Visit to the inland waterways authority. They repair lock gates, barges and work decks in place, and they are short of welders. They want a portable collaborative robot arm for MIG/MAG welding, supplied with torch, seam sensor and welder. It will be bought by open tender on a framework of 200 systems a year for several authorities. The ceiling is 60,000 euros a system, and the lowest compliant bid wins.

What they need:
- Reach 1300 mm from the shoulder to the last wrist joint. Payload 10 kg, torch and sensor included.
- Tool face to ISO 9409-1-50-4-M6, because they own other tools.
- Repair seams are never where the drawing puts them. The wire must stay within 0.5 mm of the seam.
- The arm works on bare steel decks that may not be drilled or welded to. It may cover 650 x 350 mm of deck, plug included. In the workshop it must also bolt to stainless benches with M10 bolts.
- The van's hoist lifts 80 kg. Arm, tool and stand go up in one lift, the welder in another.
- Their approved control cabinet gives 48 V and 350 W. It is not part of this job.
- If power fails at rest, the torch may sink by 80 mm at most. A fitter must be able to free a joint by hand without power.
- Full shifts at 35 °C, beside preheated plate, in spatter and grinding dust. IP54 for the arm. Compressed air at 2 bar is at hand on every site.
- Stray welding current ruined the electronics of a machine they hired. It must not reach the arm, from the torch or from the deck.

## Design

**What the level arm weighs on its joints**

The worst case is the arm held out level. The payload alone asks 98 N x 1.3 m = 127 N m at the shoulder. With the links' own weight I estimate 260 N m there, 111 at the elbow and 20 at the first wrist joint. The base joint's axis is vertical, so it lifts nothing, but all of the shoulder's torque tilts its bearing.

**Holding to a deck that may not be drilled**

Dead weight is the simple answer. At the full 350 mm width the tipping edge is 175 mm from the axis, so 260 N m needs 1490 N, or 151 kg. The hoist lifts 80. A switchable magnet of 190 x 200 mm with 20 kN of pull resists 20 kN x 95 mm = 1900 N m and weighs 13.5 kg.

Turning is harder, because only friction resists it: about 290 N m by estimate. The base's brake therefore slips at 200 N m, and the controller keeps the base's drive to 95.

A 20 mm aluminium plate sits on the magnet. For stainless benches the magnet comes off, the plate stands on four 10 mm pads, and M10 bolts pass through spare holes.

**Gears without play**

Planetary gears cost less, but 3 arc minutes of play at 1.3 m is 1.1 mm, twice the allowance. Strain wave gears have next to none, and give 100:1 in one stage.

Motors near the base with belts would lighten the forearm. On a 100 mm pulley, though, the elbow's 111 N m pulls a belt with 2.2 kN, and it stretches. So each joint holds its own motor, gear, brake, encoders and drive board, stacked round a hollow shaft.

**Six joints from three sizes**

Six tailored joints would be lightest. The price ceiling decides for three sizes: one for base and shoulder, one for the elbow, one for the three wrists. Each motor's torque passes the gear at about 75 %.

- Base and shoulder: 3.75 N m x 100 x 0.75 = 281 N m, against 260. The gear bears 433 at repeated peaks. The output bearing has two rows and bears 530 N m of tilt, against 436 at the drive's peak.
- Elbow: 1.75 N m at the motor gives 131, against 111. The gear bears 204 at peaks.
- Wrists: 0.43 N m gives 32, against 20. The gear bears 57 at peaks.

**Stopping without power**

A friction brake strong enough for the shoulder needs a strong coil that stays hot. Instead a spring lifts an 8 mm pin between the four spokes of a star on the motor shaft, and a small solenoid pushes it clear.

The star sits between two dry linings, so that a hard stop slips instead of breaking the gear. At the shoulder 2 x 0.35 x 295 N x 19.8 mm = 4.1 N m, or about 400 at the joint: 1.5 times the load, and under the gear's peak. A shim under the spring is picked until the measured slip is right.

The price is some free travel. If a spoke stands over the pin as the power fails, the star turns by up to 90° before the next spoke is caught, which is 0.9° at the joint.

**Castings at the corners, tubes between**

A block around one large housing would weigh about 11 kg and mostly become chips. Die casting needs tools that 200 to 600 pieces a year of each size don't repay. Sand-cast A356 does it, with one core per housing, 4 mm barrel walls and 7.5 mm in the branch, where machining follows. Only the three ends are machined.

The links are 6061 tubes with 3 mm walls, Ø110 and Ø85. Welded ends would soften and warp them, so turned fittings are bonded in over 30 mm and pinned. The shoulder's peak of 433 N m bends the upper tube, and shears its bond with up to 433,000 / (π x 52² x 30) = 1.7 MPa.

Links join by a spigot in a socket with 18, 12 or 8 radial M4 screws, under a stretched rubber ring; only the elbow's output has twelve M5 screws along its axis instead. Output flanges are turned from 7075. Carriers, end plates, caps and lids are turned from 6061, then milled or drilled, which needs no tooling.

**Heat out, dust out**

Blowing air through the joints would cool best, but it would carry oil and water onto the boards. Instead each of the seven caps has a closed top, and a ribbed lid over it forms a separate air chamber. Ø8 hoses chain the chambers from the last wrist to a silencer at the base. In the three bigger joints, putty carries the motor's heat to the rim under the cap.

Lip seals close the outputs, foam gaskets the caps.

**Two breaks in the current's path**

A phenolic block, 60 mm thick, parts the arm from the plate. An 18 mm phenolic disc parts torch from arm. No screw touches the metal on both sides of either one. The two sides' metal comes no closer than 6 mm.

**Torch and sensor**

A 65 mm square tube, 148 mm long, carries the torch clear of the wrist. The torch's angle is set by a pivot and an index pin in 30° steps, so that it comes back to the same place. The seam sensor sits on the same tube, above the insulating disc. Torch, sensor and welder are bought complete.

**Wires inside, hoses outside**

48 V and the bus run from board to board through the hollow shafts, loose in a PTFE liner between two holds, so that each wire twists over its whole free length. The 38 mm torch cable is too thick for that. It slides in four guides on the tubes, with 2 mm to spare.

**Building and servicing**

Each joint is built and run in on the bench, then the arm goes together upward from the foot. Board and brake release lie directly under the cap. With the cap off and the link supported, pressing a knob frees the joint.

**Check against the brief**

- Reach: met. 612 + 572.3 + 115.7 = 1300 mm.
- Payload 10 kg: to be tested. On estimated weights the shoulder has only 8 % in hand, or 21 N m. That is gone if the payload's centre lies 0.2 m farther out, or if 2.7 kg of torch cable, which the estimate leaves out, hang 0.8 m from the shoulder. Both must be measured and put into the sum before release; above 281 N m the shoulder needs a bigger motor and gear. A wrist carries 10 kg up to 32 / 98 = 0.33 m from its axis, less its own weight.
- Tool face: met, with four M6 threads and a 6 mm pin hole on a 50 mm circle, and a 31.5 mm recess.
- 0.5 mm at the seam: to be tested. The upper tube alone bends by about 1 mrad under full load, over 1 mm at the torch. That sag is steady, and the sensor has to take it out.
- Deck area: met. The plate is 562 x 224 mm; with the plug it is 282 wide, of the 650 x 350 allowed.
- No drilling: missed until the magnet's spindle can be locked. Switched on, the magnet holds on clean thick steel, by its rating and the estimated friction. Thin or painted plate is to be tested. With the magnet off, the stand does not carry the unfolded arm, so it must be switched on first. A locking switch on its spindle must keep the drives dead until then, and free the spindle only with the arm folded; on benches it has to be bridged. Two things are to be worked out. The spindle's axis lies 12 mm above the deck, which leaves a notched disc on it less than 4 mm of rim for a bolt, so the lock needs another spindle or another grip. And the switch's wires need terminals in the buyer's cabinet, and must not lead welding current from the deck to the arm. The model that follows has neither this switch nor the shorting of the windings below, and can't be released without them.
- Benches: met, with two drawbacks. Eight Ø11 holes take the bolts. At 436 N m of tilt the four on one side pull 436 / 0.15 m = 2.9 kN together, which a single M10 bears. The phenolic block must come off to reach the magnet's screws, and the bench bolts need 10 mm packing under the plate.
- 80 kg a lift: arm 28.9, caps and guides 4, tool 5, stand 26, so 64 kg by estimate. The welder is 41. To be weighed.
- 48 V, 350 W: met for the arm, as the controller holds the arm to 7 A, or 336 W, even for short peaks. With 12 A for seconds it would start faster, but draw 576 W, which is more than the cabinet's 350. Raising the level arm at 120°/s would take 260 x 2.09 = 543 W before losses, so it moves slower when loaded. The seam sensor adds 8 W, 344 in all, but at 24 V, which the cabinet isn't said to give: a converter must be added, or the buyer asked.
- Sinking at power loss: likely missed. With the torch 1.8 m out, 0.9° at shoulder, elbow and first wrist adds up to 57 mm. The linings' slip as they catch the arm comes on top, and only 23 are left: without friction the shoulder alone slips 0.9° x 260 / (400 - 260) = 1.7°, or over 50 mm. If the power fails at rest, the drive boards must short the motors' windings to brake the fall, but not in motion, when the base's motor would add to its brake's 200 N m and could turn the magnet on the deck; how the boards do this once their 48 V is gone, and how far the torch then sinks, which depends on the windings' resistance, are to be worked out and tested.
- Release by hand: met, once the cap is off: the knob goes 3 mm against a spring of 4.2 N. The short across the windings, when it is added, must end once the pins have caught, or it drags hard on the freed joint through the gear. That is to be worked out with it.
- Full shifts in heat, and IP54: to be tested.
- Spatter: missed as drawn. The air hoses are plain polyurethane, which it burns through, so they need a spatter-proof sleeve.
- Stray current: at least 6 mm from metal to metal at both places; to be tested with grinding dust on them.
- Price: not costed against the ceiling of 60,000 euros, which must be done before the bid. Three joint sizes, sand castings, and bought gears, bearings and welder serve it.

Five joints can turn 360° either way, the elbow 160° from straight. Hoses and torch cable will narrow that in use.

design.py (build123d, millimetres) builds the pieces and their assembly, and ends with product, the parts list, where each made piece names the folder of its shop programs. Its other words: bodies: what moves as one, the first standing still; joins: how the copies of a body hold; joints: a tree, each at 0 in the pose drawn; flexible: thin and springy; stops: copies that meet at the end of a range; couples: gears, screws, belts and cables; followers: pushed along until they touch; springs: their two ends; cables: drawn only; order: each copy with the way it comes from, and how far; show: about six seconds of the product at work; stands: false if it is held, hung or bolted down; mounted: what a wall, door or bench holds; beside: lies by the product; yearly: how many are made in a year; spec: the ratings, loads, sizes and flows of such a product; drives: what moves each axis; tools: tool points with their payload; harnesses: wires and cables with their ends, holds and runs, cut to length. Part 1 of 5:

FILE: design.py
"""Portable six-axis collaborative welding arm, 1300 mm reach, with air-cooled joint caps, torch, seam sensor and welder."""
import math
from collections import defaultdict
from dataclasses import dataclass, replace
from functools import cache

from build123d import *


# ---------------------------------------------------------------- arm
POSE = (2, 31, 49, 165, 90, 0)      # J1 to J6
SHOULDER_HEIGHT = 127.3             # foot's underside to J2
UPPER_ARM, FOREARM = 612, 572.3
TOOL_DISTANCE = 92.2                # J5 to the tool face
RATIO = 100                         # of the strain wave gears

# ---------------------------------------------------------------- screws: pitch, clearance drill, head diameter, key, counterbore
METRIC = {3: (0.5, 3.4, 5.5, 2.5, 6.5), 4: (0.7, 4.5, 7, 3, 8), 5: (0.8, 5.5, 8.5, 4, 10), 6: (1, 6.6, 10, 5, 11), 8: (1.25, 9, 13, 6, 15), 10: (1.5, 11, 16, 8, 18)}
PITCH, CLEAR, HEAD, KEY, COUNTERBORE = ({d: row[k] for d, row in METRIC.items()} for k in range(5))
G18, G18_PITCH = 9.73, 0.907        # ISO 228 G1/8 air ports
SHRINK_FIT, SEAT, CLOSE, SLIP, PLAY = 0.07, 0.01, 0.02, 0.04, 0.1       # on the diameter: tight, a bearing's seat, what centres the rotor, bonded or piloted, a connection

# ---------------------------------------------------------------- what all joints share; z runs from the output seam to the cap, the branch lies along +x
COLLAR, SEAM, LIP = 1, 4, 6         # bright rim of the output flange; housing's end face; its end wall
PILOT = 2                           # spigots of bearing, gear and end plate
WALL, BRANCH_WALL = 4, 7.5          # as cast
BRANCH_STUB, BLEND = 11, 4          # branch beyond the barrel; fillet between the two
SPIGOT, SOCKET_WALL, SPIGOT_WALL = 11, 5, 8     # connection between two links
BAND, BAND_WIDTH, SCREW_LINE = 1, 10.8, 5.5     # rebate for the flat ring over the connection's M4 screws; their distance from the seam
BAND_WALL, BAND_STRETCH, SEAM_STRETCH = 2, 0.6, 1       # the rubber rings are so much under size on the radius
SEAM_RING = 2.5                     # a dust shield that runs 0.5 clear of the housing; the lip seal behind it seals
RIM_SLOPE = 20
RIM_SPOT = 1                        # spot faces for the cap's screws: so much wider than the thread, and so deep at their middle
GASKET, GASKET_SEAT, LAND = 1.5, 1, 1.5         # foam, squeezed by a third when the cap's land meets the rim
BEAD, FLARE = 4, 11                 # heights of a cap's bead and flare above the rim
CAP_TOP, CAP_LEDGE = 3.5, 4         # a cap's top plate, and its ledge under the ends of the lid's screws
CHAMBER, CORD, CORD_SEAT = 5, 2, 1.5            # air chamber under the lid and its O-ring
RIB, RIB_PITCH = 2, 9               # cooling ribs in the chamber
PORT_BOSS, PORT_RISE = 16, 5
SEAL, PLATE, STAR = 4, 6, 2         # shaft seals, motor end plate, brake star
STAR_AT, HUB_PIN_AT, MOTOR_RING_AT, HUB_TOP = 2, 3.3, 10, 11.5      # heights over the end plate
HUB_COLLAR, LINING, PRESSURE_PLATE, BRAKE_SHIM = 1.2, 0.5, 1, 0.3   # thicknesses in the star's slip clutch
PRESSURE_PLATE_AT = STAR_AT + STAR + LINING
DISC_SPRING_AT = PRESSURE_PLATE_AT + PRESSURE_PLATE + BRAKE_SHIM
CAM_BOSS, LINER = 1.5, 0.5          # the wave generator's hub above the gear; wall of the PTFE tube in a hollow shaft
SHAFT_RELIEF = 0.3                  # a hollow shaft's collar lies so far under the face on which its flange seats
HUB_PIN, NUT_PITCH, NUT_RELIEF, ENCODER_RING, READER = (2, 4), 0.75, 1.3, 2, (4, 10)
BEARING_LIP, SHIM = 1, 0.6          # end plate over the rear bearing, and the shim between them
CUP_PILOT, DOWEL, UPPER_DOWEL_SET = 2.5, 3, 9       # height of the spigot that centres the flexspline; the pins that clock a joint's rings, and the upper one's length in the spacer
WINDING_ROOM, BEARING_BOSS = 0.5, 3     # beside an end winding in the carrier's trough; wall round the front bearing
ROTOR_SHOULDER, ROTOR_HUB, ROTOR_WEB = 3.5, 3, 4        # the shaft's shoulder over the front bearing; walls of the rotor's hub and web
STANDOFF, BOARD = 18, 1.6
PIN_D, PIN_LENGTH, PIN_BORE, PIN_ROOF, STALK, STROKE = 8, 7.5, 5, 2, (3, 4), 3      # brake pin
BUSH, BUSH_FIT, BUSH_FLANGE, BUSH_TOP, BUSH_FLOOR = 11, 0.04, 13, 1, 1      # its bush in the end plate
NOSE, NOSE_LENGTH, SOLENOID_D, SOLENOID_LENGTH = 8, 6, 16, 12


@dataclass(frozen=True, eq=False)
class Head:
    """Shafts, brake, encoders and drive board."""
    name: str
    bore: float             # for the cables
    tube: float             # hollow output shaft
    shaft: float            # rotor shaft at its bearings
    steady: tuple           # bearing between the two: number, bore, outside, width
    inner_seal: tuple       # between the two, in the wave generator: outside, width
    hub: float
    nut: tuple              # the hexagon on the hub: across its turned corners, across flats
    rings: tuple            # outside of the motor's and the output's encoder ring; their tracks are as wide as a read head
    star: tuple             # outside, width of a spoke
    disc: tuple             # the disc spring over the star: outside, which the linings share, and fitted height
    pin_radius: float
    posts: float            # radius of the board's standoffs
    board: float
    notch: float            # the board ends here on the branch side
    plugs: dict             # sockets on the board: middle of the pins, and the way that they face or lie

    nut_seat = property(lambda h: DISC_SPRING_AT + h.disc[1])
    thread = property(lambda h: h.hub - 1)
    hub_flats = property(lambda h: h.hub - 2)


@dataclass(frozen=True)
class Joint:
    name: str
    radius: float
    height: float           # seam to the branch's axis
    rim: float              # seam to the middle of the slanted rim
    mouth: float            # radius inside the rim
    rim_depth: float        # leaves a floor under the cap's threads
    radial: int             # screws of a connection
    cap_height: float
    cap_radius: float
    bead: float
    cap_bore: float         # radius
    cap_screw: int
    cap_circle: float       # radius
    cap_screws: tuple       # angle, grip, length
    scallop: float
    lid_radius: float
    lid: float
    lid_circle: float       # radius
    lid_turn: float
    lid_screw: int          # length
    port_circle: float      # radius
    ports: tuple
    o_ring: float           # bore
    gear_size: int          # from here on: the drive
    gear: float             # rigid ring's diameter, and the output bearing's
    pilot: float
    circle: float           # bolt circle of the rigid ring
    tie: tuple              # screws through housing, bearing and gear: thread, count, length
    dowel: int              # length
    bearing: float          # width
    race: float             # where its rings part
    cup: tuple              # diameter, length to the rigid ring, toothed width
    boss: tuple             # the cup's boss: diameter, height, bolt circle, thread, screw length, count, bore
    hub: tuple              # output flange's hub: diameter, bolt circle, thread, count, screw length
    ball: tuple             # rotor bearings: number, bore, outside, width
    motor: tuple            # outside, air gap diameter, stack, end winding, rotor bore, magnets with their back iron
    trough: tuple           # in the carrier's floor, for the lower end winding: outside, depth
    can: tuple              # motor carrier's outside, its screws' thread
    head: Head
    disc: float             # thickness of the disc spring
    torque: tuple           # at the joint: rated, which the motor gives through the gear at 75 %; the gear's repeated peak; degrees a second
    amps: tuple             # motor, rated and peak
    grams: tuple            # output bearing, gear set, stator, rotor

    branch = property(lambda j: j.radius - 0.5)
    reach = property(lambda j: j.radius + BRANCH_STUB)
    socket = property(lambda j: j.branch - SOCKET_WALL)
    bearing_z = property(lambda j: SEAM + LIP - PILOT)
    cup_z = property(lambda j: j.bearing_z + j.bearing)
    ring_z = property(lambda j: j.cup_z + j.cup[1])
    carrier_z = property(lambda j: j.ring_z + j.cup[2])
    shaft_z = property(lambda j: j.ring_z + j.head.inner_seal[1] + 0.3)
    floor_z = property(lambda j: j.carrier_z + PILOT + SEAL + 1 + j.ball[3])
    stack_z = property(lambda j: j.floor_z - j.trough[1] + 1 + j.motor[3])
    plate_z = property(lambda j: j.stack_z + j.motor[2] + j.motor[3] + 1 + PILOT)
    deck_z = property(lambda j: j.plate_z + PLATE)
    rear_z = property(lambda j: j.deck_z - BEARING_LIP - SHIM)
    board_z = property(lambda j: j.deck_z + STANDOFF)
    ledge_z = property(lambda j: j.cap_height - (j.lid_screw - j.lid) - CAP_LEDGE)
    web_z = property(lambda j: SEAM - j.tie[0] - 1)
    side = property(lambda j: Pos(j.reach, 0, j.height) * Rot(0, 90, 0))
    slant = property(lambda j: Plane(Pos(0, 0, j.rim) * Rot(0, -RIM_SLOPE, 0)))


WRIST_HEAD = Head("Wrist", bore=12, tube=15, shaft=20, steady=(6702, 15, 21, 4), inner_seal=(21, 3), hub=26, nut=(40, 36), rings=(36, 26), star=(44, 8), disc=(34, 0.7), pin_radius=24, posts=27, board=65, notch=23,
                  plugs={"shaft": (-2, 24, 0), "branch": (13.5, 12, 90), "motor": (0, -15, -90), "brake": (-22, -14.5, 90), "tool": (-12.5, 0, 90)})
MAIN_HEAD = Head("Main", bore=16, tube=20, shaft=25, steady=(6704, 20, 27, 4), inner_seal=(26, 4), hub=33, nut=(51, 46), rings=(44, 32), star=(58, 10), disc=(45, 1.2), pin_radius=31, posts=36, board=88, notch=33,
                 plugs={"shaft": (8, 33, 90), "branch": (-1, 18.5, -90), "motor": (1, -20, -90), "brake": (-30, -14.5, 90), "wrists": (-18.5, -2, 90)})
SMALL = Joint("Small", radius=45, height=59.7, rim=90, mouth=36.5, rim_depth=12, radial=8,
              cap_height=121, cap_radius=42.5, bead=47.5, cap_bore=33.5, cap_screw=3, cap_circle=39.5, cap_screws=((60, 10, 16), (180, 24, 30), (300, 10, 16)), scallop=4.5,
              lid_radius=42, lid=8, lid_circle=36.5, lid_turn=80, lid_screw=14, port_circle=25, ports=(20, 140), o_ring=61,
              gear_size=20, gear=70, pilot=54, circle=62, tie=(3, 12, 40), dowel=20, bearing=16, race=48, cup=(50, 8, 6), boss=(33, 3, 25, 4, 10, 8, 19), hub=(42, 33, 4, 8, 16),
              ball=(6704, 20, 27, 4), motor=(50, 35, 15, 3, 22, 4), trough=(47, 3), can=(62, 3), head=WRIST_HEAD, disc=0.4, torque=(32, 57, 180), amps=(2.9, 5.2), grams=(390, 130, 115, 60))
MEDIUM = Joint("Medium", radius=58, height=63.9, rim=103, mouth=46, rim_depth=12, radial=12,
               cap_height=146, cap_radius=54.5, bead=60.5, cap_bore=45, cap_screw=3, cap_circle=51.5, cap_screws=((50, 10, 16), (130, 34, 40), (230, 34, 40), (310, 10, 16)), scallop=5,
               lid_radius=45, lid=9, lid_circle=39.5, lid_turn=90, lid_screw=14, port_circle=26, ports=(0, 180), o_ring=65,
               gear_size=25, gear=85, pilot=67, circle=75, tie=(4, 16, 60), dowel=24, bearing=17, race=60, cup=(62, 22, 10), boss=(47, 5, 36, 6, 12, 10, 26), hub=(55, 45, 5, 12, 16),
               ball=(6705, 25, 32, 4), motor=(76, 58, 24, 3, 28, 5), trough=(69, 4), can=(88, 3), head=MAIN_HEAD, disc=0.6, torque=(131, 204, 180), amps=(10.3, 16), grams=(600, 420, 310, 225))
LARGE = Joint("Large", radius=75, height=90, rim=145, mouth=60, rim_depth=13.5, radial=18,
              cap_height=182, cap_radius=75, bead=75, cap_bore=58.5, cap_screw=4, cap_circle=67.5, cap_screws=((30, 8, 16), (90, 12, 20), (150, 32, 40), (210, 32, 40), (270, 12, 20), (330, 8, 16)), scallop=7.5,
              lid_radius=51, lid=10, lid_circle=45.5, lid_turn=0, lid_screw=16, port_circle=32, ports=(30, 210), o_ring=75,
              gear_size=32, gear=110, pilot=90, circle=100, tie=(5, 16, 80), dowel=30, bearing=26, race=82, cup=(82, 28, 14), boss=(58, 6, 44, 8, 16, 10, 30), hub=(75, 62, 6, 12, 20),
              ball=(6805, 25, 37, 7), motor=(100, 72, 34, 4, 28, 6), trough=(93, 5), can=(114, 4), head=MAIN_HEAD, disc=0.8, torque=(281, 433, 120), amps=(14.4, 22.3), grams=(1595, 890, 920, 450))
# The 10 kg payload includes the 5 kg tool. Held out level it takes 260 N m at the shoulder, 111 at the elbow and 20 at wrist 1,
# which the rated torques hold without end. For seconds the controller allows 330, 150 and 55 N m.
# Each motor is as long as its joint has room for. With 16 kPa in its air gap, which it bears without the cooling air, it gives 340, 155 and 35 N m at the joint.
# The brake stars slip at 4 N m (shoulder), 2 (base and elbow) and 0.5 (wrists), or 400, 200 and 50 N m at the joints: 1.5 times the load and more,
# within the gears' repeated peaks, half their momentary limits, and at the base under what the magnet holds. Each star runs dry between two linings
# with a friction of 0.35, at a radius of 19.8 (wrists 15.3), under 295, 150 and 46 N; the shim under the spring is picked until the measured slip is right.
# All of the shoulder's torque tilts the base's bearing, with 50 N m across it: 265 N m at rest, 403 in a brake stop, 436 at the drive's peak. The large bearing has two rows for that, and bears 530.
COUNTERPART = replace(MEDIUM, name="Counterpart", cap_height=136)      # the elbow's passive half has a lower cap
POST_ANGLES, PLATE_SCREW_ANGLES, PIN_ANGLE, LEAD_ANGLE = (60, 150, 270), (30, 120, 210, 300), 180, 0     # on the end plate
LEAD_NOTCH = 15                     # for the motor's leads and their plug
READER_ANGLES = (140, 0)            # motor and output encoder
LOWER_DOWEL_ANGLE, UPPER_DOWEL_ANGLE, SET_SCREW_ANGLE = 180, 0, 200
FILLER_ARC, FILLER_DEPTH = 120, 8   # heat-conducting putty between motor and rim, opposite the branch
ELBOW_CIRCLE, ELBOW_SCREWS, ELBOW_WALL, ELBOW_BORE = 76, 12, 6, 56       # counterpart to the elbow's flange
ELBOW_RELIEF = 0.3                  # the counterpart's end clears the flange's collar

# ---------------------------------------------------------------- tubes and tool flange
UPPER_TUBE, FORE_TUBE, TUBE_WALL = 110, 85, 3
ROOT_FLARE, END_COLLAR = 20, 5
SLEEVE, SLEEVE_WALL, GLUE_LINE = 30, 4, 0.15        # a fitting's end inside its tube
TUBE_PIN, TUBE_PIN_AT = (4, 8), 10                  # two lie flush in each end of a tube, so far from it
TOOL_FLANGE = TOOL_DISTANCE - SMALL.height
TOOL_CIRCLE, TOOL_RIM, TOOL_RECESS, TOOL_PIN = 50, 63, 31.5, 6      # ISO 9409-1-50-4-M6
TOOL_SOCKET_AT, TOOL_SOCKET_FLAT = 16.5, 0.7     # from the seam; depth of the flat that it stands on

# ---------------------------------------------------------------- stand
MAGNET = (190, 200, 50)
MAGNET_SCREWS = (120, 120)
BASE_PLATE, TONGUE, NOTCH = (562, 224, 20), 35, 34
PLATE_EDGE, PLATE_BREAK = 1, 0.5    # chamfer round the top
PLATE_ROW, PLATE_HOLES = 75, (140, 170, 222)
PAD = (34, 30, 10)                  # under the outer tongues
SPACER, SPACER_CORNER, SPACER_SCREWS, SPACER_SINK = (236, 180, 60), 20, (190, 116), 14
SPACER_SEAM = (1, 0.6)              # half way up the block: width and depth
SPACER_POCKET, SPACER_WASHER = (35, 25), (34, 11, 3)        # under the block, for the screws that hold the lower disc
STAND_DOWEL, STAND_DOWEL_SET = (10, 30), 14                 # two on each side of the block, and how deep they sit in the metal
DISC, DISC_BORE, LOWER_DISC, UPPER_DISC, DISC_CIRCLE = 190, 120, 24, 45, 150
GRIP_PLATE, GRIP_WIDTH, GRIP_REACH, HAND_SLOT, HAND_SLOT_AT = 6, 160, 168, (116, 32), 124
GRIP, GRIP_AT, GRIP_SCREWS = (40, 126, 28), 160, 70
FOOT_HEIGHT, FOOT_CIRCLE, FOOT_EAR, FOOT_EAR_RADIUS, FOOT_BORE = SHOULDER_HEIGHT - LARGE.height, 170, 14, 11, 126
FOOT_SOCKET_AT, FOOT_FLAT, FOOT_FLAT_TOP, FOOT_COVE = 13, 72, 25.5, 2.4
PLATE_Z = MAGNET[2]
SPACER_Z = PLATE_Z + BASE_PLATE[2]
DISC_Z = SPACER_Z + SPACER[2]
GRIP_Z = DISC_Z + LOWER_DISC + UPPER_DISC
FOOT_Z = GRIP_Z + GRIP_PLATE

# ---------------------------------------------------------------- tool; z runs up from the tool face
ADAPTER, ADAPTER_HEIGHT, ADAPTER_CIRCLE = 118, 6, 104
POST, POST_WALL, POST_CORNER, POST_LENGTH, POST_FLANGE = 65, 4, 4, 148, 6
POST_WINDOW, POST_WINDOW_AT, POST_CIRCLE, POST_SINK = 28, 60, 50, 5.2
POST_DOWELS = 50                    # between the two that locate each of the extension's flanges, inside the tube
LOWER_FLANGE, LOWER_CIRCLE, COUPLING = 100, 84, 7
INSULATOR, INSULATOR_HEIGHT, INSULATOR_CIRCLE, TORCH_HUB = 78, 18, 60, 14
DOG, DOG_AT = (20, 6), 33           # the coupling disc's two dogs that key the insulator: width and height, and their distance from the axis
COUPLING_CIRCLE, INSERT, TORCH_DOWEL, INSULATOR_DOWEL_AT = 46, (8, 10), (4, 12), (32, 22.5)
DOWEL_SLOT = 1                      # between the centres of the slot for the first dowel of a pair
POST_Z = -ADAPTER_HEIGHT - POST_FLANGE
COUPLING_Z = POST_Z - POST_LENGTH - POST_FLANGE
BRACKET_Z = COUPLING_Z - COUPLING - INSULATOR_HEIGHT - TORCH_HUB
BRACKET_WIDTH, BRACKET_END, PIVOT, INDEX_CIRCLE, INDEX_HOLES = 30, 18, (-84, -77), 25, 12
BRACKET_SLOPE, BRACKET_EDGE, BRACKET_SCREWS = 48, 1, (-24, -8)
BRACKET_DOWELS, PIVOT_SCREW, INDEX_SCREW = ((-30, 9), (-2, -9)), (8, 25, 6, 11, 13, 5.5), (4, 15, 3, 6, 7, 3)     # diameter and length of shoulder, thread and head
LINK, LINK_END, LINK_PIVOT, LINK_SCREWS = 10, 17, (-96, 10), (-32, -42)      # from the middle of the torch clamp
LINK_DOWEL, LINK_DOWELS = (4, 24), ((-30, 7), (-44, -7))        # through the saddle's cheeks and the link
TORCH_ANGLE, TORCH_BODY, CLAMP_HEIGHT, CLAMP_SCREWS, CLAMP_TAIL, CLAMP_FORK, TORCH_DROP = 34, 40, 22, 57, 48, 25, 11
NECK, NECK_BEND, NECK_RADIUS, NECK_START, NECK_END = 18, 60, 75, 52, 16
MOUNT_SEAM = (20, 0.6)              # below the block's top, and its depth
MOUNT_PIN, MOUNT_PINS = (4, 8), ((24, -19), (43, -19))      # they stand 0.5 out of the block's top
MOUNT, MOUNT_AT, SENSOR_AT, SENSOR_POST, SENSOR_PLATE = (48, 54, 66), -104, -107, (50, 46), (6, 60, 130)
SENSOR, SENSOR_TILT, SENSOR_DROP, SENSOR_SCREWS, SENSOR_POST_SCREWS = (62, 68, 196), -24, 54, (44, 70), 24

# ---------------------------------------------------------------- cable guides and welder
CLAMP_BAND, CLAMP_WIDTH, CLAMP_GAP, CLAMP_EAR, CLAMP_BOSS = 2, 20, 24, 7, 10
TORCH_CABLE, SENSOR_CABLE = 38, 14
GUIDE, GUIDE_WALL, GUIDE_CORNER, GUIDE_MOUTH, GUIDE_COVER, GUIDE_LIP, GUIDE_SCREWS = (48, 76, 40), 6, 27, 2, 2, 18, 24
FORE_CLAMPS, UPPER_CLAMPS = ((340, -10, 31), (101, -3, -9)), ((88, -14, 0), (345, -14, 0))     # along the tube, turn about it, turn of the guide
WELDER_AT, WELDER_TURN, WELDER_WIDTH = (550, -260), -4, 205


# ================================================================ features that many pieces use
ON_FLOOR = (Align.CENTER, Align.CENTER, Align.MIN)
UP, DOWN = (0, 0, 1), (0, 0, -1)
RIM_RISE = math.tan(math.radians(RIM_SLOPE))
RIM_STRETCH = 1 / math.cos(math.radians(RIM_SLOPE))


def polar(radius, angle, z=0):
    return (radius * math.cos(math.radians(angle)), radius * math.sin(math.radians(angle)), z)


def outline(*corners, plane=Plane.XY):
    """A polygon; a third number on a corner is its chamfer or, if negative, its radius."""
    with BuildSketch() as sketch:
        Polygon(*[c[:2] for c in corners], align=None)
        for x, y, size in (c for c in corners if len(c) > 2 and c[2]):
            corner = sketch.vertices().sort_by_distance((x, y, 0))[0]
            chamfer(corner, size) if size > 0 else fillet(corner, -size)
    face = sketch.sketch.face()
    return plane * (face if face.normal_at().Z > 0 else -face)


def turn(*corners, mode=Mode.ADD):
    """Revolves corners (radius, z) about the z axis."""
    return revolve(outline(*corners, plane=Plane.XZ), Axis.Z, mode=mode)


def rod(d, start, end, at=Location(), mode=Mode.ADD):
    with Locations(at * Pos(0, 0, start)):
        return Cylinder(d / 2, end - start, align=ON_FLOOR, mode=mode)


def block(x, y, z, mode=Mode.ADD):
    """A box between two values on each axis."""
    with Locations((x[0], y[0], z[0])):
        return Box(x[1] - x[0], y[1] - y[0], z[1] - z[0], align=Align.MIN, mode=mode)


@dataclass(frozen=True)
class Holes:
    """Like holes: places are (mouth, direction); depth is the thread's in a blind tapped hole."""
    places: list
    d: float
    depth: float
    pitch: float = 0
    through: bool = True
    counterbore: tuple = ()
    countersink: float = 0
    reamed: bool = False

    core = property(lambda h: round(h.d - h.pitch, 1))
    drilled = property(lambda h: h.depth + (0 if h.through else 2 * h.pitch))
    seats = property(lambda h: [Location(Plane(Vector(at) + Vector(way) * (h.counterbore[1] if h.counterbore else 0), z_dir=-Vector(way))) for at, way in h.places])


def tapped(places, d, depth, through=False):
    return Holes(places, d, depth, PITCH[d], through)


def clearance(places, d, depth, sunk=0, countersunk=False):
    return Holes(places, CLEAR[d], depth, counterbore=(COUNTERBORE[d], sunk) if sunk else (), countersink=2.24 * d if countersunk else 0)


def circle_of(count, diameter, z, way, first=0):
    return [(polar(diameter / 2, first + 360 * k / count, z), way) for k in range(count)]


def corners_of(size, z, way):
    return [((x * size[0] / 2, y * size[1] / 2, z), way) for x, y in ((1, 1), (-1, 1), (-1, -1), (1, -1))]


def radial(count, radius, z, at=Location()):
    """Places round a connection, half a step off its crotch."""
    angles = [360 * (k + 0.5) / count for k in range(count)]
    return [(spot(at, *polar(radius, a, z)), way_of(at, *polar(-1, a))) for a in angles]


def spot(at, x=0, y=0, z=0):
    return [round(v, 4) + 0 for v in (at * Pos(x, y, z)).position]


def way_of(at, x=0, y=0, z=1):
    return [round(v, 6) + 0 for v in (at * Pos(x, y, z)).position - at.position]


def drill(*patterns):
    for h in patterns:
        over = 0.4 if h.countersink else 1 if any(abs(way[2]) < 0.9 for _, way in h.places) else 0
        wall = [(h.d / 2, -over), (h.d / 2, h.depth)]
        if h.counterbore:
            wall[:1] = [(h.counterbore[0] / 2, -over), (h.counterbore[0] / 2, h.counterbore[1]), (h.d / 2, h.counterbore[1])]
        if h.countersink:
            wall[:1] = [(h.countersink / 2 + over, -over), (h.d / 2, (h.countersink - h.d) / 2)]
        if h.drilled > h.depth:
            wall += [(h.core / 2, h.depth), (h.core / 2, h.drilled)]
        cutter = turn((0, -over), *wall, (0, h.drilled), mode=Mode.PRIVATE)
        with Locations(*[Plane(at, z_dir=way) for at, way in h.places]):
            add(cutter, mode=Mode.SUBTRACT)


def threads_of(*patterns):
    return [{"male": False, "d": h.d, "pitch": h.pitch, "from": list(at), "to": list(Vector(at) + Vector(way) * h.depth)} for h in patterns if h.pitch for at, way in h.places]


@cache
def make_ring(outside, bore, height, edge=0):
    with BuildPart() as ring:
        turn((bore / 2, 0, edge), (outside / 2, 0, edge), (outside / 2, height, edge), (bore / 2, height, edge))
    return ring.part


# ================================================================ standard parts
@cache
def make_cap_screw(d, length):
    with BuildPart() as screw:
        turn((0, -length), (d / 2, -length, 0.12 * d), (d / 2, 0), (HEAD[d] / 2, 0), (HEAD[d] / 2, d, 0.08 * d), (0, d))
        with BuildSketch(Plane.XY.offset(d)):
            RegularPolygon(KEY[d] / 2, 6, major_radius=False)
        extrude(amount=-0.55 * d, mode=Mode.SUBTRACT)
    return screw.part


@cache
def make_countersunk_screw(d, length):
    with BuildPart() as screw:
        turn((0, -length), (d / 2, -length, 0.1 * d), (d / 2, -0.62 * d), (1.12 * d, 0), (0, 0))
        with BuildSketch():
            RegularPolygon({4: 2.5, 5: 3, 6: 4, 8: 5}[d] / 2, 6, major_radius=False)
        extrude(amount=-0.42 * d, mode=Mode.SUBTRACT)
    return screw.part


@cache
def make_nut(d, flats, height):
    with BuildPart() as nut:
        with BuildSketch():
            RegularPolygon(flats / 2, 6, major_radius=False, rotation=30)
            Circle(d / 2, mode=Mode.SUBTRACT)
        extrude(amount=height)
    return nut.part


@cache
def make_lock_nut():
    with BuildPart() as nut:
        add(make_nut(6, 10, 5.2))
        turn((3, 5.2), (4.7, 5.2), (4.7, 7, 0.7), (3, 7))
    return nut.part


@cache
def make_dowel(d, length):
    with BuildPart() as dowel:
        turn((0, 0), (d / 2, 0, 0.1 * d), (d / 2, length, 0.1 * d), (0, length))
    return dowel.part


def make_inner_ring(ball):
    _, bore, outside, width = ball
    return make_ring(bore + 0.32 * (outside - bore), bore, width)


def make_outer_ring(ball):
    _, bore, outside, width = ball
    return make_ring(outside, bore + 0.32 * (outside - bore) + 0.1, width)


def make_shim(ball):
    """Over the rear bearing's outer ring. Both outer rings slide in their seats, and it is picked for 0.02 to 0.05 of end float: each bearing then takes the gear's thrust one way.
    It is stuck into the end plate, so that it can't shift and be pinched as the plate goes on."""
    return make_ring(ball[2] - 0.4, ball[2] - 4, SHIM)


@cache
def make_set_screw(d, length):
    with BuildPart() as screw:
        turn((0, 0), (d / 2, 0, 0.2 * d), (d / 2, length, 0.1 * d), (0, length))
        with BuildSketch(Plane.XY.offset(length)):
            RegularPolygon(0.225 * d, 6, major_radius=False)
        extrude(amount=-0.75 * d, mode=Mode.SUBTRACT)
    return screw.part


@cache
def make_shoulder_screw(d, length, thread, threaded, head, height):
    with BuildPart() as screw:
        turn((0, -length - threaded), (thread / 2, -length - threaded, 0.1 * thread), (thread / 2, -length), (d / 2 - 0.01, -length), (d / 2 - 0.01, 0), (head / 2, 0), (head / 2, height, 0.06 * head), (0, height))
        with BuildSketch(Plane.XY.offset(height)):
            RegularPolygon(d / 4, 6, major_radius=False)
        extrude(amount=-0.6 * height, mode=Mode.SUBTRACT)
    return screw.part


def shoulder_thread(d, length, thread, threaded, *_):
    return [{"male": True, "d": thread, "pitch": PITCH[thread], "from": [0, 0, -length], "to": [0, 0, -length - threaded]}]


@cache
def make_shaft_seal(bore, outside, width=SEAL):
    with BuildPart() as seal:
        turn((bore / 2, 0), (outside / 2, 0, 0.3), (outside / 2, width - 0.3), (outside / 2 - 1, width - 0.3), (outside / 2 - 1, 1), (bore / 2 + 0.8, 1), (bore / 2 + 0.8, width - 1), (bore / 2, width - 1))
    return seal.part


@cache
def make_o_ring(j):
    with BuildPart() as ring:
        Torus((j.o_ring + CORD) / 2, CORD / 2)
    return ring.part


@cache
def make_standoff():
    with BuildPart() as standoff:
        with BuildSketch():
            RegularPolygon(2.5, 6, major_radius=False, rotation=30)
        extrude(amount=STANDOFF)
        rod(3, -5, 0)
        rod(3, STANDOFF - 8, STANDOFF, mode=Mode.SUBTRACT)
    return standoff.part


ELBOW_RISE, ELBOW_REACH = 19, 23


@cache
def make_air_elbow():
    """Push-in elbow, G1/8 to 8 mm hose; the hose leaves along +x."""
    mouth = Pos(0, 0, ELBOW_RISE) * Rot(0, 90, 0)
    with BuildPart() as elbow:
        with BuildSketch():
            RegularPolygon(6.5, 6, major_radius=False)
        extrude(amount=5)
        rod(G18, -6, 0)
        rod(12, 5, ELBOW_RISE)
        with Locations(mouth):
            Sphere(6.6)
        rod(12.4, 0, 7, mouth)
        rod(16, 7, ELBOW_REACH - 3, mouth)
        rod(14, ELBOW_REACH - 3, ELBOW_REACH, mouth)
        rod(5.5, -6, ELBOW_RISE + 3, mode=Mode.SUBTRACT)
        rod(5, 0, 10, mouth, Mode.SUBTRACT)
        rod(8, 10, ELBOW_REACH, mouth, Mode.SUBTRACT)
    return elbow.part


@cache
def make_silencer():
    with BuildPart() as silencer:
        with BuildSketch():
            RegularPolygon(6.5, 6, major_radius=False)
        extrude(amount=7)
        turn((0, -6), (G18 / 2, -6), (G18 / 2, 1), (5.5, 1), (5.5, 10, 1), (0, 10))
        rod(5.5, -6, 8, mode=Mode.SUBTRACT)
    return silencer.part


# ================================================================ joint housings, caps and lids
def rim_z(j, angle):
    return j.rim + RIM_RISE * polar(j.cap_circle, angle)[0]


def socket_holes(j, at):
    """The countersunk screws of a connection; their heads lie under the flat ring."""
    return clearance(radial(j.radial, j.branch - BAND - 0.3, -SCREW_LINE, at), 4, SOCKET_WALL, countersunk=True)


def spigot_holes(j, through=True):
    return tapped(radial(j.radial, j.socket, -SCREW_LINE), 4, SPIGOT_WALL + through, through)


def cut_socket(j, at):
    """The female half of a connection, with the rebate for its flat ring."""
    room = turn((0, -SPIGOT - 0.5), (j.socket, -SPIGOT - 0.5), (j.socket, -0.5), (j.socket + 0.5, 0), (0, 0), mode=Mode.PRIVATE)
    rebate = turn((j.branch - BAND, -BAND_WIDTH), (j.branch + BLEND, -BAND_WIDTH), (j.branch + BLEND, 0), (j.branch - BAND, 0), mode=Mode.PRIVATE)
    with Locations(at):
        add([room, rebate], mode=Mode.SUBTRACT)


def tie_places(j, z, way):
    return circle_of(j.tie[1], j.circle, z, way, 180 / j.tie[1])


def rim_places(j, z):
    return [(polar(j.cap_circle, a, rim_z(j, a) + z), DOWN) for a, _, _ in j.cap_screws]


def rim_spots(j):
    """The drill starts square on them; the gasket covers them."""
    return Holes(rim_places(j, RIM_SPOT), j.cap_screw + RIM_SPOT, 2 * RIM_SPOT, through=False)


def rim_holes(j):
    return tapped(rim_places(j, -RIM_SPOT), j.cap_screw, 2 * j.cap_screw)


def dowel_hole(circle, angle, z, way, depth, tight=False, through=True):
    return Holes([(polar(circle / 2, angle, z), way)], DOWEL if tight else DOWEL + PLAY, depth, through=through, reamed=tight)


def housing_holes(j):
    return [clearance(tie_places(j, SEAM, UP), j.tie[0], LIP), dowel_hole(j.circle, LOWER_DOWEL_ANGLE, SEAM, UP, LIP, tight=True), rim_spots(j), rim_holes(j), socket_holes(j, j.side)]


def counterpart_holes():
    return [clearance(circle_of(ELBOW_SCREWS, ELBOW_CIRCLE, SPIGOT + ELBOW_WALL, DOWN, 180 / ELBOW_SCREWS), 5, ELBOW_WALL), rim_spots(MEDIUM), rim_holes(MEDIUM), socket_holes(MEDIUM, MEDIUM.side)]


@cache
def tee(j, start, stock=0):
    """The outer body of a housing, with stock on its three machined ends."""
    with BuildPart() as body:
        rod(2 * j.radius, start - 20, j.cap_height + 20, Rot(0, 0, 180))
        rod(2 * j.branch, -j.reach, stock, j.side * Rot(0, 0, 180))
        fillet([e for e in body.edges() if e.geom_type == GeomType.BSPLINE], BLEND)
        split(bisect_by=j.slant.offset(stock), keep=Keep.BOTTOM)
        split(bisect_by=Plane.XY.offset(start - stock), keep=Keep.TOP)
    return body.part


@cache
def cored_room(j, floor, beyond=1):
    """What the core leaves free: barrel, neck inside the rim, and branch. Walls"""
    with BuildPart() as room:
        turn((0, floor), (j.radius - WALL, floor, -3), (j.radius - WALL, j.cap_height), (0, j.cap_height))
        roof = turn((0, -200), (2 * j.radius, -200), (2 * j.radius, -j.rim_depth - 0.2 * j.radius), (0, 0.2 * j.radius - j.rim_depth), mode=Mode.PRIVATE)
        add(j.slant.location * roof, mode=Mode.INTERSECT)
        fillet([e for e in room.edges() if e.geom_type != GeomType.CIRCLE and abs(math.hypot((e @ 0.3).X, (e @ 0.3).Y) - j.radius + WALL) < 0.01 and e.length > 2 * j.radius], 2.5)
        rod(2 * j.mouth, floor + 5, j.rim + RIM_RISE * j.radius + beyond, Rot(0, 0, 180))
        rod(2 * (j.branch - BRANCH_WALL), -j.reach, beyond, j.side * Rot(0, 0, 180))
    return room.part


HOUSING_FLOOR, COUNTERPART_FLOOR = SEAM + LIP + 2, SPIGOT + ELBOW_WALL + 2       # as cast


@cache
def make_housing(j):
    with BuildPart() as housing:
        add(tee(j, SEAM))
        add(cored_room(j, HOUSING_FLOOR), mode=Mode.SUBTRACT)
        # bore for the output bearing's pilot and the seal, and the face that the bearing stands on
        turn((0, SEAM), (j.pilot / 2 + 0.5, SEAM), (j.pilot / 2, SEAM + 0.5), (j.pilot / 2, SEAM + LIP), (j.gear / 2 + 1, SEAM + LIP), (j.gear / 2 + 1, SEAM + LIP + 5), (0, SEAM + LIP + 5), mode=Mode.SUBTRACT)
        cut_socket(j, j.side)
        drill(*housing_holes(j))
    return housing.part


@cache
def make_counterpart():
    """The elbow's passive half, which carries the forearm. It seats on the end of the flange's spigot alone, where the screws pull."""
    j, face = MEDIUM, SPIGOT + ELBOW_WALL
    with BuildPart() as housing:
        add(tee(j, ELBOW_RELIEF))
        add(cored_room(j, COUNTERPART_FLOOR), mode=Mode.SUBTRACT)
        turn((0, ELBOW_RELIEF), (j.socket + 0.5, ELBOW_RELIEF), (j.socket, ELBOW_RELIEF + 0.5), (j.socket, SPIGOT), (ELBOW_BORE / 2, SPIGOT), (ELBOW_BORE / 2, face), (ELBOW_CIRCLE / 2 + 6, face), (ELBOW_CIRCLE / 2 + 6, face + 5), (0, face + 5), mode=Mode.SUBTRACT)
        cut_socket(j, j.side)
        drill(*counterpart_holes())
    return housing.part


def cap_floors(j):
    """Angle and height of the seat of each cap screw."""
    return [(a, rim_z(j, a) + grip) for a, grip, _ in j.cap_screws]


def scallop(j, angle):
    with BuildSketch() as sketch:
        with Locations(Rot(0, 0, angle) * Pos(j.cap_circle + 10, 0)):
            SlotCenterToCenter(20, 2 * j.scallop)
    return sketch.sketch


def lid_places(j, z):
    return circle_of(3, 2 * j.lid_circle, z, DOWN, j.lid_turn)


def cap_holes(j):
    return [tapped(lid_places(j, j.cap_height), 4, j.lid_screw - j.lid + 1),
            *[clearance([(polar(j.cap_circle, a, floor), DOWN)], j.cap_screw, floor - rim_z(j, a) + 1) for a, floor in cap_floors(j)]]


def slanted_ring(radius, z, rise):
    """A cylinder's section that rises so far from its axis toward the branch."""
    with BuildSketch(Pos(0, 0, z) * Rot(0, -math.degrees(math.atan2(rise, radius)), 0) * Rot(0, 0, 180)) as ring:
        Ellipse(math.hypot(radius, rise), radius)
    return ring.sketch.face()


def cove(j, share):
    """Slope, radius and height of a cap's cove, so far round from its wall to its bead."""
    radius = ((j.bead - j.cap_radius) ** 2 + (FLARE - BEAD) ** 2) / (2 * (j.bead - j.cap_radius))
    slope = math.asin((FLARE - BEAD) / radius) * share
    return slope, j.cap_radius + radius * (1 - math.cos(slope)), j.rim + FLARE - radius * math.sin(slope)


@cache
def make_cap(j):
    with BuildPart() as cap:
        if j.bead > j.cap_radius:       # the bead and its cove follow the slanted rim
            loft([slanted_ring(radius - 0.05 * (k < 1), z, RIM_RISE * j.bead) for k in (6, 5, 4, 3, 2, 1, 0.3) for _, radius, z in [cove(j, k / 6)]])
            extrude(cap.faces().sort_by(SortBy.AREA)[-1], amount=BEAD + 2, dir=DOWN)
        turn((0, 0), (j.cap_radius, 0), (j.cap_radius, j.cap_height, -2 * (j.bead == j.cap_radius)), (0, j.cap_height))
        split(bisect_by=j.slant, keep=Keep.TOP)
        with BuildSketch(j.slant):
            Ellipse((j.radius - LAND) * RIM_STRETCH, j.radius - LAND)
        extrude(amount=GASKET_SEAT, mode=Mode.SUBTRACT)
        roof, ledge, inner = j.cap_height - CAP_TOP, j.ledge_z, min(j.cap_bore, j.lid_circle - 3)
        turn((0, 0), (j.cap_bore, 0), *[(j.cap_bore, ledge, -0.4), (inner, ledge)] * (inner < j.cap_bore), (inner, roof, -0.4), (0, roof), mode=Mode.SUBTRACT)
        for angle, floor in cap_floors(j):
            extrude(Pos(0, 0, floor) * scallop(j, angle), amount=j.cap_height, mode=Mode.SUBTRACT)
        drill(*cap_holes(j))
    return cap.part


def lid_holes(j):
    return [clearance(lid_places(j, j.lid), 4, j.lid),
            Holes([(polar(j.port_circle, a, j.lid + PORT_RISE), DOWN) for a in j.ports], G18, j.lid + PORT_RISE - CHAMBER, G18_PITCH)]


def chamber_radius(j):
    return j.o_ring / 2 - 0.4


def lid_ribs(j):
    """They run the way that the air takes from port to port."""
    across, half_turn = sum(j.ports) / 2, (j.ports[1] - j.ports[0]) / 2
    line, reach, _ = polar(j.port_circle, half_turn)
    room = chamber_radius(j) - RIB_PITCH + RIB
    with BuildSketch() as ribs:
        for x in (k * RIB_PITCH for k in range(-3, 4) if abs(k * RIB_PITCH) < room - 2):
            half = min(math.sqrt(room ** 2 - x ** 2), reach - G18 if abs(x - line) < G18 else room)
            with Locations(Rot(0, 0, across) * Pos(x, 0)):
                SlotOverall(2 * math.floor(half), RIB, rotation=90)
    return ribs.sketch


@cache
def make_lid(j):
    """Closes the air chamber on top of a cap."""
    cord, chamber = j.o_ring / 2 + CORD + 0.1, chamber_radius(j)
    with BuildPart() as lid:
        turn((0, CHAMBER), (chamber, CHAMBER), (chamber, CORD_SEAT), (cord, CORD_SEAT), (cord, 0), (j.lid_radius, 0, 0.3), (j.lid_radius, j.lid), (0, j.lid))
        extrude(Pos(0, 0, CORD_SEAT) * lid_ribs(j), amount=CHAMBER - CORD_SEAT)
        for angle in j.ports:
            rod(PORT_BOSS, j.lid, j.lid + PORT_RISE, Pos(polar(j.port_circle, angle)))
        if j.lid_radius > j.cap_circle:
            for angle, _ in cap_floors(j):
                extrude(scallop(j, angle), amount=j.lid, mode=Mode.SUBTRACT)
        drill(*lid_holes(j))
    return lid.part


@cache
def make_gasket(j):
    outside, inside = j.radius - LAND - 0.3, j.cap_bore + 1
    with BuildPart() as gasket:
        with BuildSketch():
            Ellipse(outside * RIM_STRETCH, outside)
            Ellipse(inside * RIM_STRETCH, inside, mode=Mode.SUBTRACT)
            with Locations(*[(x * RIM_STRETCH + GASKET * RIM_RISE / 2, y) for x, y, _ in (polar(j.cap_circle, a) for a, _, _ in j.cap_screws)]):
                Circle(j.cap_screw / 2 + 0.4, mode=Mode.SUBTRACT)
        extrude(amount=GASKET)
    return gasket.part


def flat_ring_bore(j):
    return 2 * (j.branch - BAND - BAND_STRETCH)


def make_flat_ring(j):
    """At its free size, like the seam ring: both are stretched on."""
    return make_ring(flat_ring_bore(j) + 2 * BAND_WALL, flat_ring_bore(j), BAND_WIDTH)


def make_seam_ring(j):
    return make_ring(2 * (j.branch - SEAM_STRETCH), 2 * (j.socket + 1.5 - SEAM_STRETCH), SEAM_RING)


# ================================================================ inside a joint
OUTPUT_RING_TOP = HUB_TOP + 3.5


def hub_places(j, z):
    return circle_of(j.hub[3], j.hub[1], z, UP, 180 / j.hub[3])


def flange_floor(j):
    return j.web_z - j.hub[2] - 1


def flange_holes(j):
    hub = clearance(hub_places(j, flange_floor(j)), j.hub[2], j.bearing_z - flange_floor(j), sunk=j.hub[2])
    rim = tapped(circle_of(ELBOW_SCREWS, ELBOW_CIRCLE, -SPIGOT, UP, 180 / ELBOW_SCREWS), 5, SPIGOT + j.web_z, through=True) if j is MEDIUM else spigot_holes(j, through=False)
    return [hub, rim, dowel_hole(j.hub[1], 0, j.bearing_z, DOWN, 5, tight=True, through=False)]


def flange_recess(j):
    """Radii between which the flange clears the heads of the housing's screws."""
    return j.hub[0] / 2 + 1, (j.circle + HEAD[j.tie[0]]) / 2 + 1.5


@cache
def make_output_flange(j):
    spigot, seat, (inner, outer) = j.socket - PLAY / 2, (j.head.tube + 1) / 2, flange_recess(j)
    hollow = ELBOW_BORE / 2 if j is MEDIUM else j.socket - SPIGOT_WALL - 4
    with BuildPart() as flange:
        turn((j.head.bore / 2 - LINER, flange_floor(j), -2), (hollow, flange_floor(j), -0.4), (hollow, -SPIGOT, 0.3), (spigot, -SPIGOT, 0.6), (spigot, 0), (j.branch, 0), (j.branch, COLLAR),
             (j.socket + 1.5, COLLAR), (j.socket + 1.5, SEAM - 0.6, 0.3), (outer, SEAM - 0.6), (outer, j.web_z), (inner, j.web_z), (inner, SEAM - 0.6), (j.hub[0] / 2, SEAM - 0.6), (j.hub[0] / 2, j.bearing_z, 0.5),
             (seat + 2.2, j.bearing_z), (seat + 2.2, j.bearing_z - 2), (seat, j.bearing_z - 2, 0.3), (seat, -1), (j.head.bore / 2 - LINER, -1))
        drill(*flange_holes(j))
    return flange.part


@cache
def make_hollow_shaft(j):
    """Carries the cables, and takes the output's angle to its encoder. It slides in the steady bearing, whose outer ring is the tight one."""
    h, top = j.head, j.deck_z + OUTPUT_RING_TOP
    seat, tube, collar = (h.tube + 1) / 2, (h.tube - CLOSE) / 2, j.bearing_z - SHAFT_RELIEF
    with BuildPart() as shaft:
        turn((h.bore / 2, -0.5, 0.5), (seat + SHRINK_FIT / 2, -0.5, 0.4), (seat + SHRINK_FIT / 2, j.bearing_z - 2), (seat + 2, j.bearing_z - 2), (seat + 2, collar), (seat - 0.01, collar),
             (seat - 0.01, j.bearing_z + 6), (tube, j.bearing_z + 7), (tube, top, 0.5), (h.bore / 2, top, 0.4))
    return shaft.part


def make_shaft_liner(j):
    """Stands on the flange's step, and keeps the wires off the steel as they twist."""
    return make_ring(j.head.bore + 2 * SLIP, j.head.bore - 2 * LINER, j.deck_z + OUTPUT_RING_TOP + 1)


def cup_places(j, z):
    return circle_of(j.boss[5], j.boss[2], z, DOWN)


def inner_race_holes(j):
    engaged = j.hub[4] - (j.bearing_z - flange_floor(j) - j.hub[2])
    return [tapped(hub_places(j, j.bearing_z), j.hub[2], engaged + 1.5, through=True), tapped(cup_places(j, j.cup_z), j.boss[3], j.boss[4] - j.boss[1] + 1.5, through=True),
            dowel_hole(j.hub[1], 0, j.bearing_z, UP, 4.5, through=False)]


@cache
def make_inner_race(j):
    """Its ground spigot centres the flexspline."""
    bore, spigot = (j.head.tube + 1) / 2, (j.boss[6] - SEAT) / 2
    with BuildPart() as race:
        turn((bore, j.bearing_z, 0.3), (j.race / 2, j.bearing_z), (j.race / 2, j.cup_z), (spigot, j.cup_z), (spigot, j.cup_z + CUP_PILOT, 0.3), (bore, j.cup_z + CUP_PILOT))
        drill(*inner_race_holes(j))
    return race.part


def piloted_ring(j, bore, start, end, dowel_angle):
    """A ring of the gear's diameter from start to end, with a pilot on each side and holes for the tie screws and a dowel."""
    pilot = j.pilot / 2 - 0.01
    turn((bore / 2, start - PILOT), (pilot, start - PILOT, 0.3), (pilot, start), (j.gear / 2, start, 0.3), (j.gear / 2, end, 0.3), (pilot, end), (pilot, end + PILOT - 0.3, 0.3), (bore / 2, end + PILOT - 0.3))
    drill(clearance(tie_places(j, start, UP), j.tie[0], end - start), dowel_hole(j.circle, dowel_angle, start, UP, end - start))


@cache
def make_outer_race(j):
    with BuildPart() as race:
        piloted_ring(j, j.race + 0.1, j.bearing_z + PILOT, j.cup_z - PILOT, LOWER_DOWEL_ANGLE)
    return race.part


def gear_spacer_holes(j):
    """It drops onto the housing's dowel, and its own dowel clocks circular spline and motor."""
    height = j.cup[1] + PILOT
    return [clearance(tie_places(j, j.ring_z, DOWN), j.tie[0], height), dowel_hole(j.circle, UPPER_DOWEL_ANGLE, j.ring_z, DOWN, UPPER_DOWEL_SET + 1, tight=True, through=height <= UPPER_DOWEL_SET + 1),
            dowel_hole(j.circle, LOWER_DOWEL_ANGLE, j.cup_z - PILOT, UP, 7, through=False)]


@cache
def make_gear_spacer(j):
    with BuildPart() as spacer:
        turn((j.pilot / 2, j.cup_z - PILOT, 0.3), (j.gear / 2, j.cup_z - PILOT, 0.3), (j.gear / 2, j.ring_z, 0.3), (j.pilot / 2, j.ring_z, 0.3))
        drill(*gear_spacer_holes(j))
    return spacer.part

@cache
def make_rigid_ring(j):
    with BuildPart() as ring:
        piloted_ring(j, j.cup[0] + 0.2, j.ring_z, j.carrier_z, UPPER_DOWEL_ANGLE)
    return ring.part


@cache
def make_flexspline(j):
    r, bore, boss = j.cup[0] / 2, j.boss[6] / 2, j.cup_z + j.boss[1]
    with BuildPart() as cup:
        turn((bore, j.cup_z, 0.2), (j.boss[0] / 2, j.cup_z), (j.boss[0] / 2, j.cup_z + 1), (r, j.cup_z + 1, -1.2), (r, j.carrier_z), (r - 0.6, j.carrier_z), (r - 0.6, j.cup_z + 1.6, -0.6),
             (j.boss[0] / 2, j.cup_z + 1.6), (j.boss[0] / 2, boss), (bore, boss))
        drill(clearance(cup_places(j, boss), j.boss[3], j.boss[1]))
    return cup.part


def shaft_flat(j):
    """The flat that drives the wave generator lies this far from the axis."""
    return j.head.shaft / 2 - 1


@cache
def make_wave_generator(j):
    """Its hub comes bored H6 for the shaft's ground seat, and for the seal that keeps the grease out of the gap between the two shafts."""
    r, race = j.cup[0] / 2 - 0.7, j.cup[0] / 2 - 0.12 * j.cup[0]
    (seal, width), boss, top = j.head.inner_seal, j.head.shaft / 2 + 3, j.carrier_z + CAM_BOSS
    with BuildPart() as cam:
        turn((0, j.ring_z + width), (seal / 2, j.ring_z + width), (seal / 2, j.ring_z, 0.3), (race - 1, j.ring_z), (race - 1, j.ring_z + 1), (race + 2.5, j.ring_z + 1), (race + 2.5, j.ring_z), (r, j.ring_z, 0.3),
             (r, j.carrier_z, 0.3), (race + 2.5, j.carrier_z), (race + 2.5, j.carrier_z - 1), (race - 1, j.carrier_z - 1), (race - 1, j.carrier_z), (boss, j.carrier_z), (boss, top, 0.3), (0, top))
        with BuildSketch(Plane.XY.offset(j.ring_z)):
            Circle((j.head.shaft - 1) / 2)
            with Locations((shaft_flat(j) + 0.02, 0)):
                Rectangle(5, 30, align=(Align.MIN, Align.CENTER), mode=Mode.SUBTRACT)
        extrude(amount=j.cup[2] + CAM_BOSS, mode=Mode.SUBTRACT)
    return cam.part


def make_inner_seal(h):
    return make_shaft_seal(h.tube - SLIP, *h.inner_seal)


def hub_pin_holes(outside, bore, z):
    """For the two solid pins that carry the brake's torque from hub to rotor shaft, and plug their holes."""
    return Holes([(polar(outside / 2, a, z + HUB_PIN_AT), polar(-1, a)) for a in (90, 270)], HUB_PIN[0], (outside - bore) / 2 + 0.3, reamed=True)


def rotor_shaft_holes(j):
    return hub_pin_holes(j.head.shaft, j.head.tube + 1, j.deck_z)


def ground_seats(j):
    """On the rotor shaft, for the wave generator, the front bearing, and the rear bearing with the brake hub: diameter, from, to."""
    shoulder, bearing = j.carrier_z + CAM_BOSS, j.head.shaft + SEAT
    return [(j.head.shaft - 1 + CLOSE, j.shaft_z, shoulder), (bearing, shoulder, j.floor_z), (bearing, j.rear_z - j.ball[3], j.deck_z + HUB_TOP - j.head.steady[3] - 0.5)]


@cache
def make_rotor_shaft(j):
    (cam, _, shoulder), _, (bearing, rear, top) = ground_seats(j)
    cam, r, seat, bore = cam / 2, bearing / 2, (j.motor[4] - SLIP) / 2, (j.head.tube + 1) / 2
    with BuildPart() as shaft:
        turn((bore, j.shaft_z), (cam, j.shaft_z, 0.3), (cam, shoulder), (r, shoulder, 0.2), (r, j.floor_z), (r + 1, j.floor_z), (r + 1, j.floor_z + 1), (seat + 1, j.floor_z + 2),
             (seat + 1, j.floor_z + ROTOR_SHOULDER), (seat, j.floor_z + ROTOR_SHOULDER), (seat, j.stack_z + j.motor[2] + 1), (r + 0.9, j.stack_z + j.motor[2] + 2), (r + 0.9, rear), (r, rear), (r, top, 0.4), (bore, top))
        block((shaft_flat(j), r), (-r, r), (j.ring_z, shoulder), Mode.SUBTRACT)
        drill(rotor_shaft_holes(j))
    return shaft.part


def winding_radii(j):
    return j.motor[1] / 2 + 1, j.trough[0] / 2 - WINDING_ROOM


@cache
def make_stator(j):
    """Tooth-wound and potted, with a large bore."""
    (outside, gap, stack, winding, *_), (inner, outer) = j.motor, winding_radii(j)
    low, high = j.stack_z, j.stack_z + stack
    with BuildPart() as stator:
        turn((gap / 2 + 0.4, low), (inner, low), (inner, low - winding, -1), (outer, low - winding, -1), (outer, low), (outside / 2, low), (outside / 2, high),
             (outer, high), (outer, high + winding, -1), (inner, high + winding, -1), (inner, high), (gap / 2 + 0.4, high))
    return stator.part


@cache
def make_rotor(j):
    """It comes on its hub, which is set back from the front bearing; z = 0 is the stack's lower end."""
    _, gap, stack, _, bore, magnets = j.motor
    outside, hub, shoulder = gap / 2 - 0.2, bore / 2 + ROTOR_HUB, j.floor_z + ROTOR_SHOULDER - j.stack_z
    with BuildPart() as rotor:
        turn((outside - magnets, 0), (outside, 0, 0.3), (outside, stack, 0.3), (outside - magnets, stack))
        rod(2 * hub, shoulder, stack)
        rod(2 * outside - magnets, (stack - ROTOR_WEB) / 2, (stack + ROTOR_WEB) / 2)
        turn((0, shoulder), (bore / 2 + 0.3, shoulder), (bore / 2, shoulder + 0.3), (bore / 2, stack), (0, stack), mode=Mode.SUBTRACT)
    return rotor.part


def plate_places(j, z):
    return [(polar((j.motor[0] + j.can[0]) / 4, a, z), DOWN) for a in PLATE_SCREW_ANGLES]


def carrier_holes(j):
    return [tapped(tie_places(j, j.carrier_z, UP), j.tie[0], SEAM + j.tie[2] - j.carrier_z + 1), tapped(plate_places(j, j.plate_z), j.can[1], 2 * j.can[1] + 1),
            dowel_hole(j.circle, UPPER_DOWEL_ANGLE, j.carrier_z, UP, j.dowel - UPPER_DOWEL_SET - j.cup[2] + 1, through=False)]


def bush_notch(j):
    """Width and depth of the room that a small carrier's wall leaves for the brake's bush."""
    return (BUSH + 1, PILOT + 0.5) if j.head.pin_radius + BUSH / 2 > j.motor[0] / 2 else None


def trough_radii(j):
    return j.ball[2] / 2 + BEARING_BOSS, j.trough[0] / 2


@cache
def make_motor_carrier(j):
    bore, outside = j.ball[1], j.ball[2] + SEAT
    foot, can, stator, seal = max(j.gear, j.can[0]) / 2, j.can[0] / 2, (j.motor[0] + SLIP) / 2, j.carrier_z + PILOT + SEAL
    waist = [(foot, j.floor_z + 2, 0.5), (can, j.floor_z + 2)] if foot > can else []
    (boss, ledge), bottom = trough_radii(j), j.floor_z - j.trough[1]
    with BuildPart() as carrier:
        turn((j.pilot / 2, j.carrier_z, 0.3), (foot, j.carrier_z, 0.5), *waist, (can, j.plate_z, 0.3), (stator, j.plate_z, 0.5), (stator, j.stack_z), (ledge, j.stack_z), (ledge, bottom), (boss, bottom), (boss, j.floor_z),
             (outside / 2, j.floor_z, 0.3), (outside / 2, seal + 1), (outside / 2 - 1.3, seal + 1), (outside / 2 - 1.3, seal), (bore / 2 + 3.5, seal), (bore / 2 + 3.5, j.carrier_z + PILOT, 0.3), (j.pilot / 2, j.carrier_z + PILOT))
        if notch := bush_notch(j):
            with Locations(polar(can, PIN_ANGLE, j.plate_z)):
                Box(can, notch[0], 2 * notch[1], mode=Mode.SUBTRACT)
        drill(*carrier_holes(j))
    return carrier.part


def lead_radius(j):
    return sum(winding_radii(j)) / 2


def end_plate_holes(j):
    h, thick = j.head, PLATE + PILOT
    return [clearance(plate_places(j, j.deck_z), j.can[1], thick), tapped([(polar(h.posts, a, j.deck_z), DOWN) for a in POST_ANGLES], 3, thick, through=True),
            Holes([(polar(h.pin_radius, PIN_ANGLE, j.deck_z), DOWN)], BUSH, thick, reamed=True)]


@cache
def make_end_plate(j):
    """Its pilot (H7/h6) is turned in one chucking with the bearing's seat, like the carrier's bore, and keeps the wave generator within 0.015 of the gear's axis."""
    outside, lip = j.ball[2] + SEAT, j.deck_z - BEARING_LIP
    pilot, low = (j.motor[0] + SLIP - CLOSE) / 2, j.plate_z - PILOT
    with BuildPart() as plate:
        turn((outside / 2, low, 0.3), (pilot, low, 0.3), (pilot, j.plate_z), (j.can[0] / 2, j.plate_z), (j.can[0] / 2, j.deck_z, 0.4), (outside / 2 - 1.2, j.deck_z), (outside / 2 - 1.2, lip), (outside / 2, lip))
        with BuildSketch(Plane.XY.offset(low)):
            with Locations(Rot(0, 0, LEAD_ANGLE) * Pos(lead_radius(j) + 25, 0)):
                SlotCenterToCenter(46, LEAD_NOTCH)
        extrude(amount=PLATE + PILOT, mode=Mode.SUBTRACT)
        drill(*end_plate_holes(j))
    return plate.part


@cache
def make_gap_filler(j):
    """Takes the motor's heat to the housing's rim, on which the air-cooled cap sits."""
    with BuildPart() as putty:
        revolve(outline((j.can[0] / 2, j.carrier_z), (j.mouth, j.carrier_z), (j.mouth, j.plate_z - 1), (j.can[0] / 2, j.plate_z - 1), plane=Plane.XZ.rotated((0, 0, 180 - FILLER_ARC / 2))), Axis.Z, FILLER_ARC)
        split(bisect_by=j.slant.offset(-1), keep=Keep.BOTTOM)
        split(bisect_by=j.slant.offset(-1 - FILLER_DEPTH), keep=Keep.TOP)
    return putty.part


# From here on z runs up from the end plate.
def brake_hub_holes(h):
    return hub_pin_holes(h.hub, h.shaft, 0)


def nut_thread(h, male):
    return [{"male": male, "d": h.thread, "pitch": NUT_PITCH, "from": [0, 0, HUB_TOP], "to": [0, 0, h.nut_seat + NUT_RELIEF * male]}]


HUB_FLATS_AT = PRESSURE_PLATE_AT - 0.2


@cache
def make_brake_hub(h):
    """Carries the brake star, its nut and the bearing that steadies the hollow shaft. The lower lining runs on its collar, and its two flats drive the pressure plate."""
    outside, width = h.steady[2] - SEAT, h.steady[3]
    bore, nose, thread, low, face = (h.shaft + SEAT + CLOSE) / 2, h.shaft / 2 + 1.1, h.thread / 2, -BEARING_LIP - SHIM, STAR_AT - LINING
    relief = [(thread - 0.6, h.nut_seat), (thread - 0.6, h.nut_seat + NUT_RELIEF), (thread, h.nut_seat + NUT_RELIEF)]
    with BuildPart() as hub:
        turn((bore, low, 0.2), (nose, low), (nose, face - HUB_COLLAR), (h.disc[0] / 2, face - HUB_COLLAR), (h.disc[0] / 2, face), (h.hub / 2, face), (h.hub / 2, h.nut_seat), *relief,
             (thread, HUB_TOP, 0.5), (outside / 2, HUB_TOP, 0.3), (outside / 2, HUB_TOP - width), (bore, HUB_TOP - width))
        with Locations((0, 0, HUB_FLATS_AT)), PolarLocations(h.hub_flats / 2, 2):
            Box(h.hub, h.hub, HUB_TOP, align=(Align.MIN, Align.CENTER, Align.MIN), mode=Mode.SUBTRACT)
        drill(brake_hub_holes(h))
    return hub.part


def make_brake_lining(h):
    """One is bonded to each face of the star."""
    return make_ring(h.disc[0], h.hub + 1, LINING)


@cache
def make_pressure_plate(h):
    """Turns with the hub, so that the star slips on its linings only, and never on the spring."""
    with BuildPart() as plate:
        with BuildSketch():
            Circle(h.hub / 2 + 0.15)
            Rectangle(h.hub_flats + 0.2, 2 * h.hub, mode=Mode.INTERSECT)
        bore = extrude(amount=PRESSURE_PLATE, mode=Mode.PRIVATE)
        rod(h.disc[0], 0, PRESSURE_PLATE)
        add(bore, mode=Mode.SUBTRACT)
    return plate.part


def make_brake_shim(h):
    return make_ring(h.disc[0], h.hub + 0.4, BRAKE_SHIM)


@cache
def make_brake_star(h):
    """Four spokes leave the pin 3 ms to rise between two of them at full speed, in which it goes 2 mm."""
    outside, spoke = h.star
    with BuildPart() as star:
        with BuildSketch() as sketch:
            Circle(h.disc[0] / 2 + 0.5)
            with PolarLocations(0, 4, 45):
                Rectangle(outside / 2, spoke, align=(Align.MIN, Align.CENTER))
            Circle(outside / 2, mode=Mode.INTERSECT)
            fillet([v for v in sketch.vertices() if abs(v.Y) > 1], 0.6)
            Circle(h.hub / 2 + 0.15, mode=Mode.SUBTRACT)
        extrude(amount=STAR)
    return star.part


@cache
def make_disc_spring(j):
    """As fitted between the shim on the pressure plate and the nut."""
    (outside, height), bore = j.head.disc, j.head.hub + 0.4
    with BuildPart() as spring:
        turn((bore / 2, height - j.disc), (outside / 2 - 0.5, 0), (outside / 2, 0), (outside / 2, j.disc), (bore / 2 + 0.5, height), (bore / 2, height))
    return spring.part


def motor_ring_bore(h):
    return h.rings[0] - 2 * READER[0]
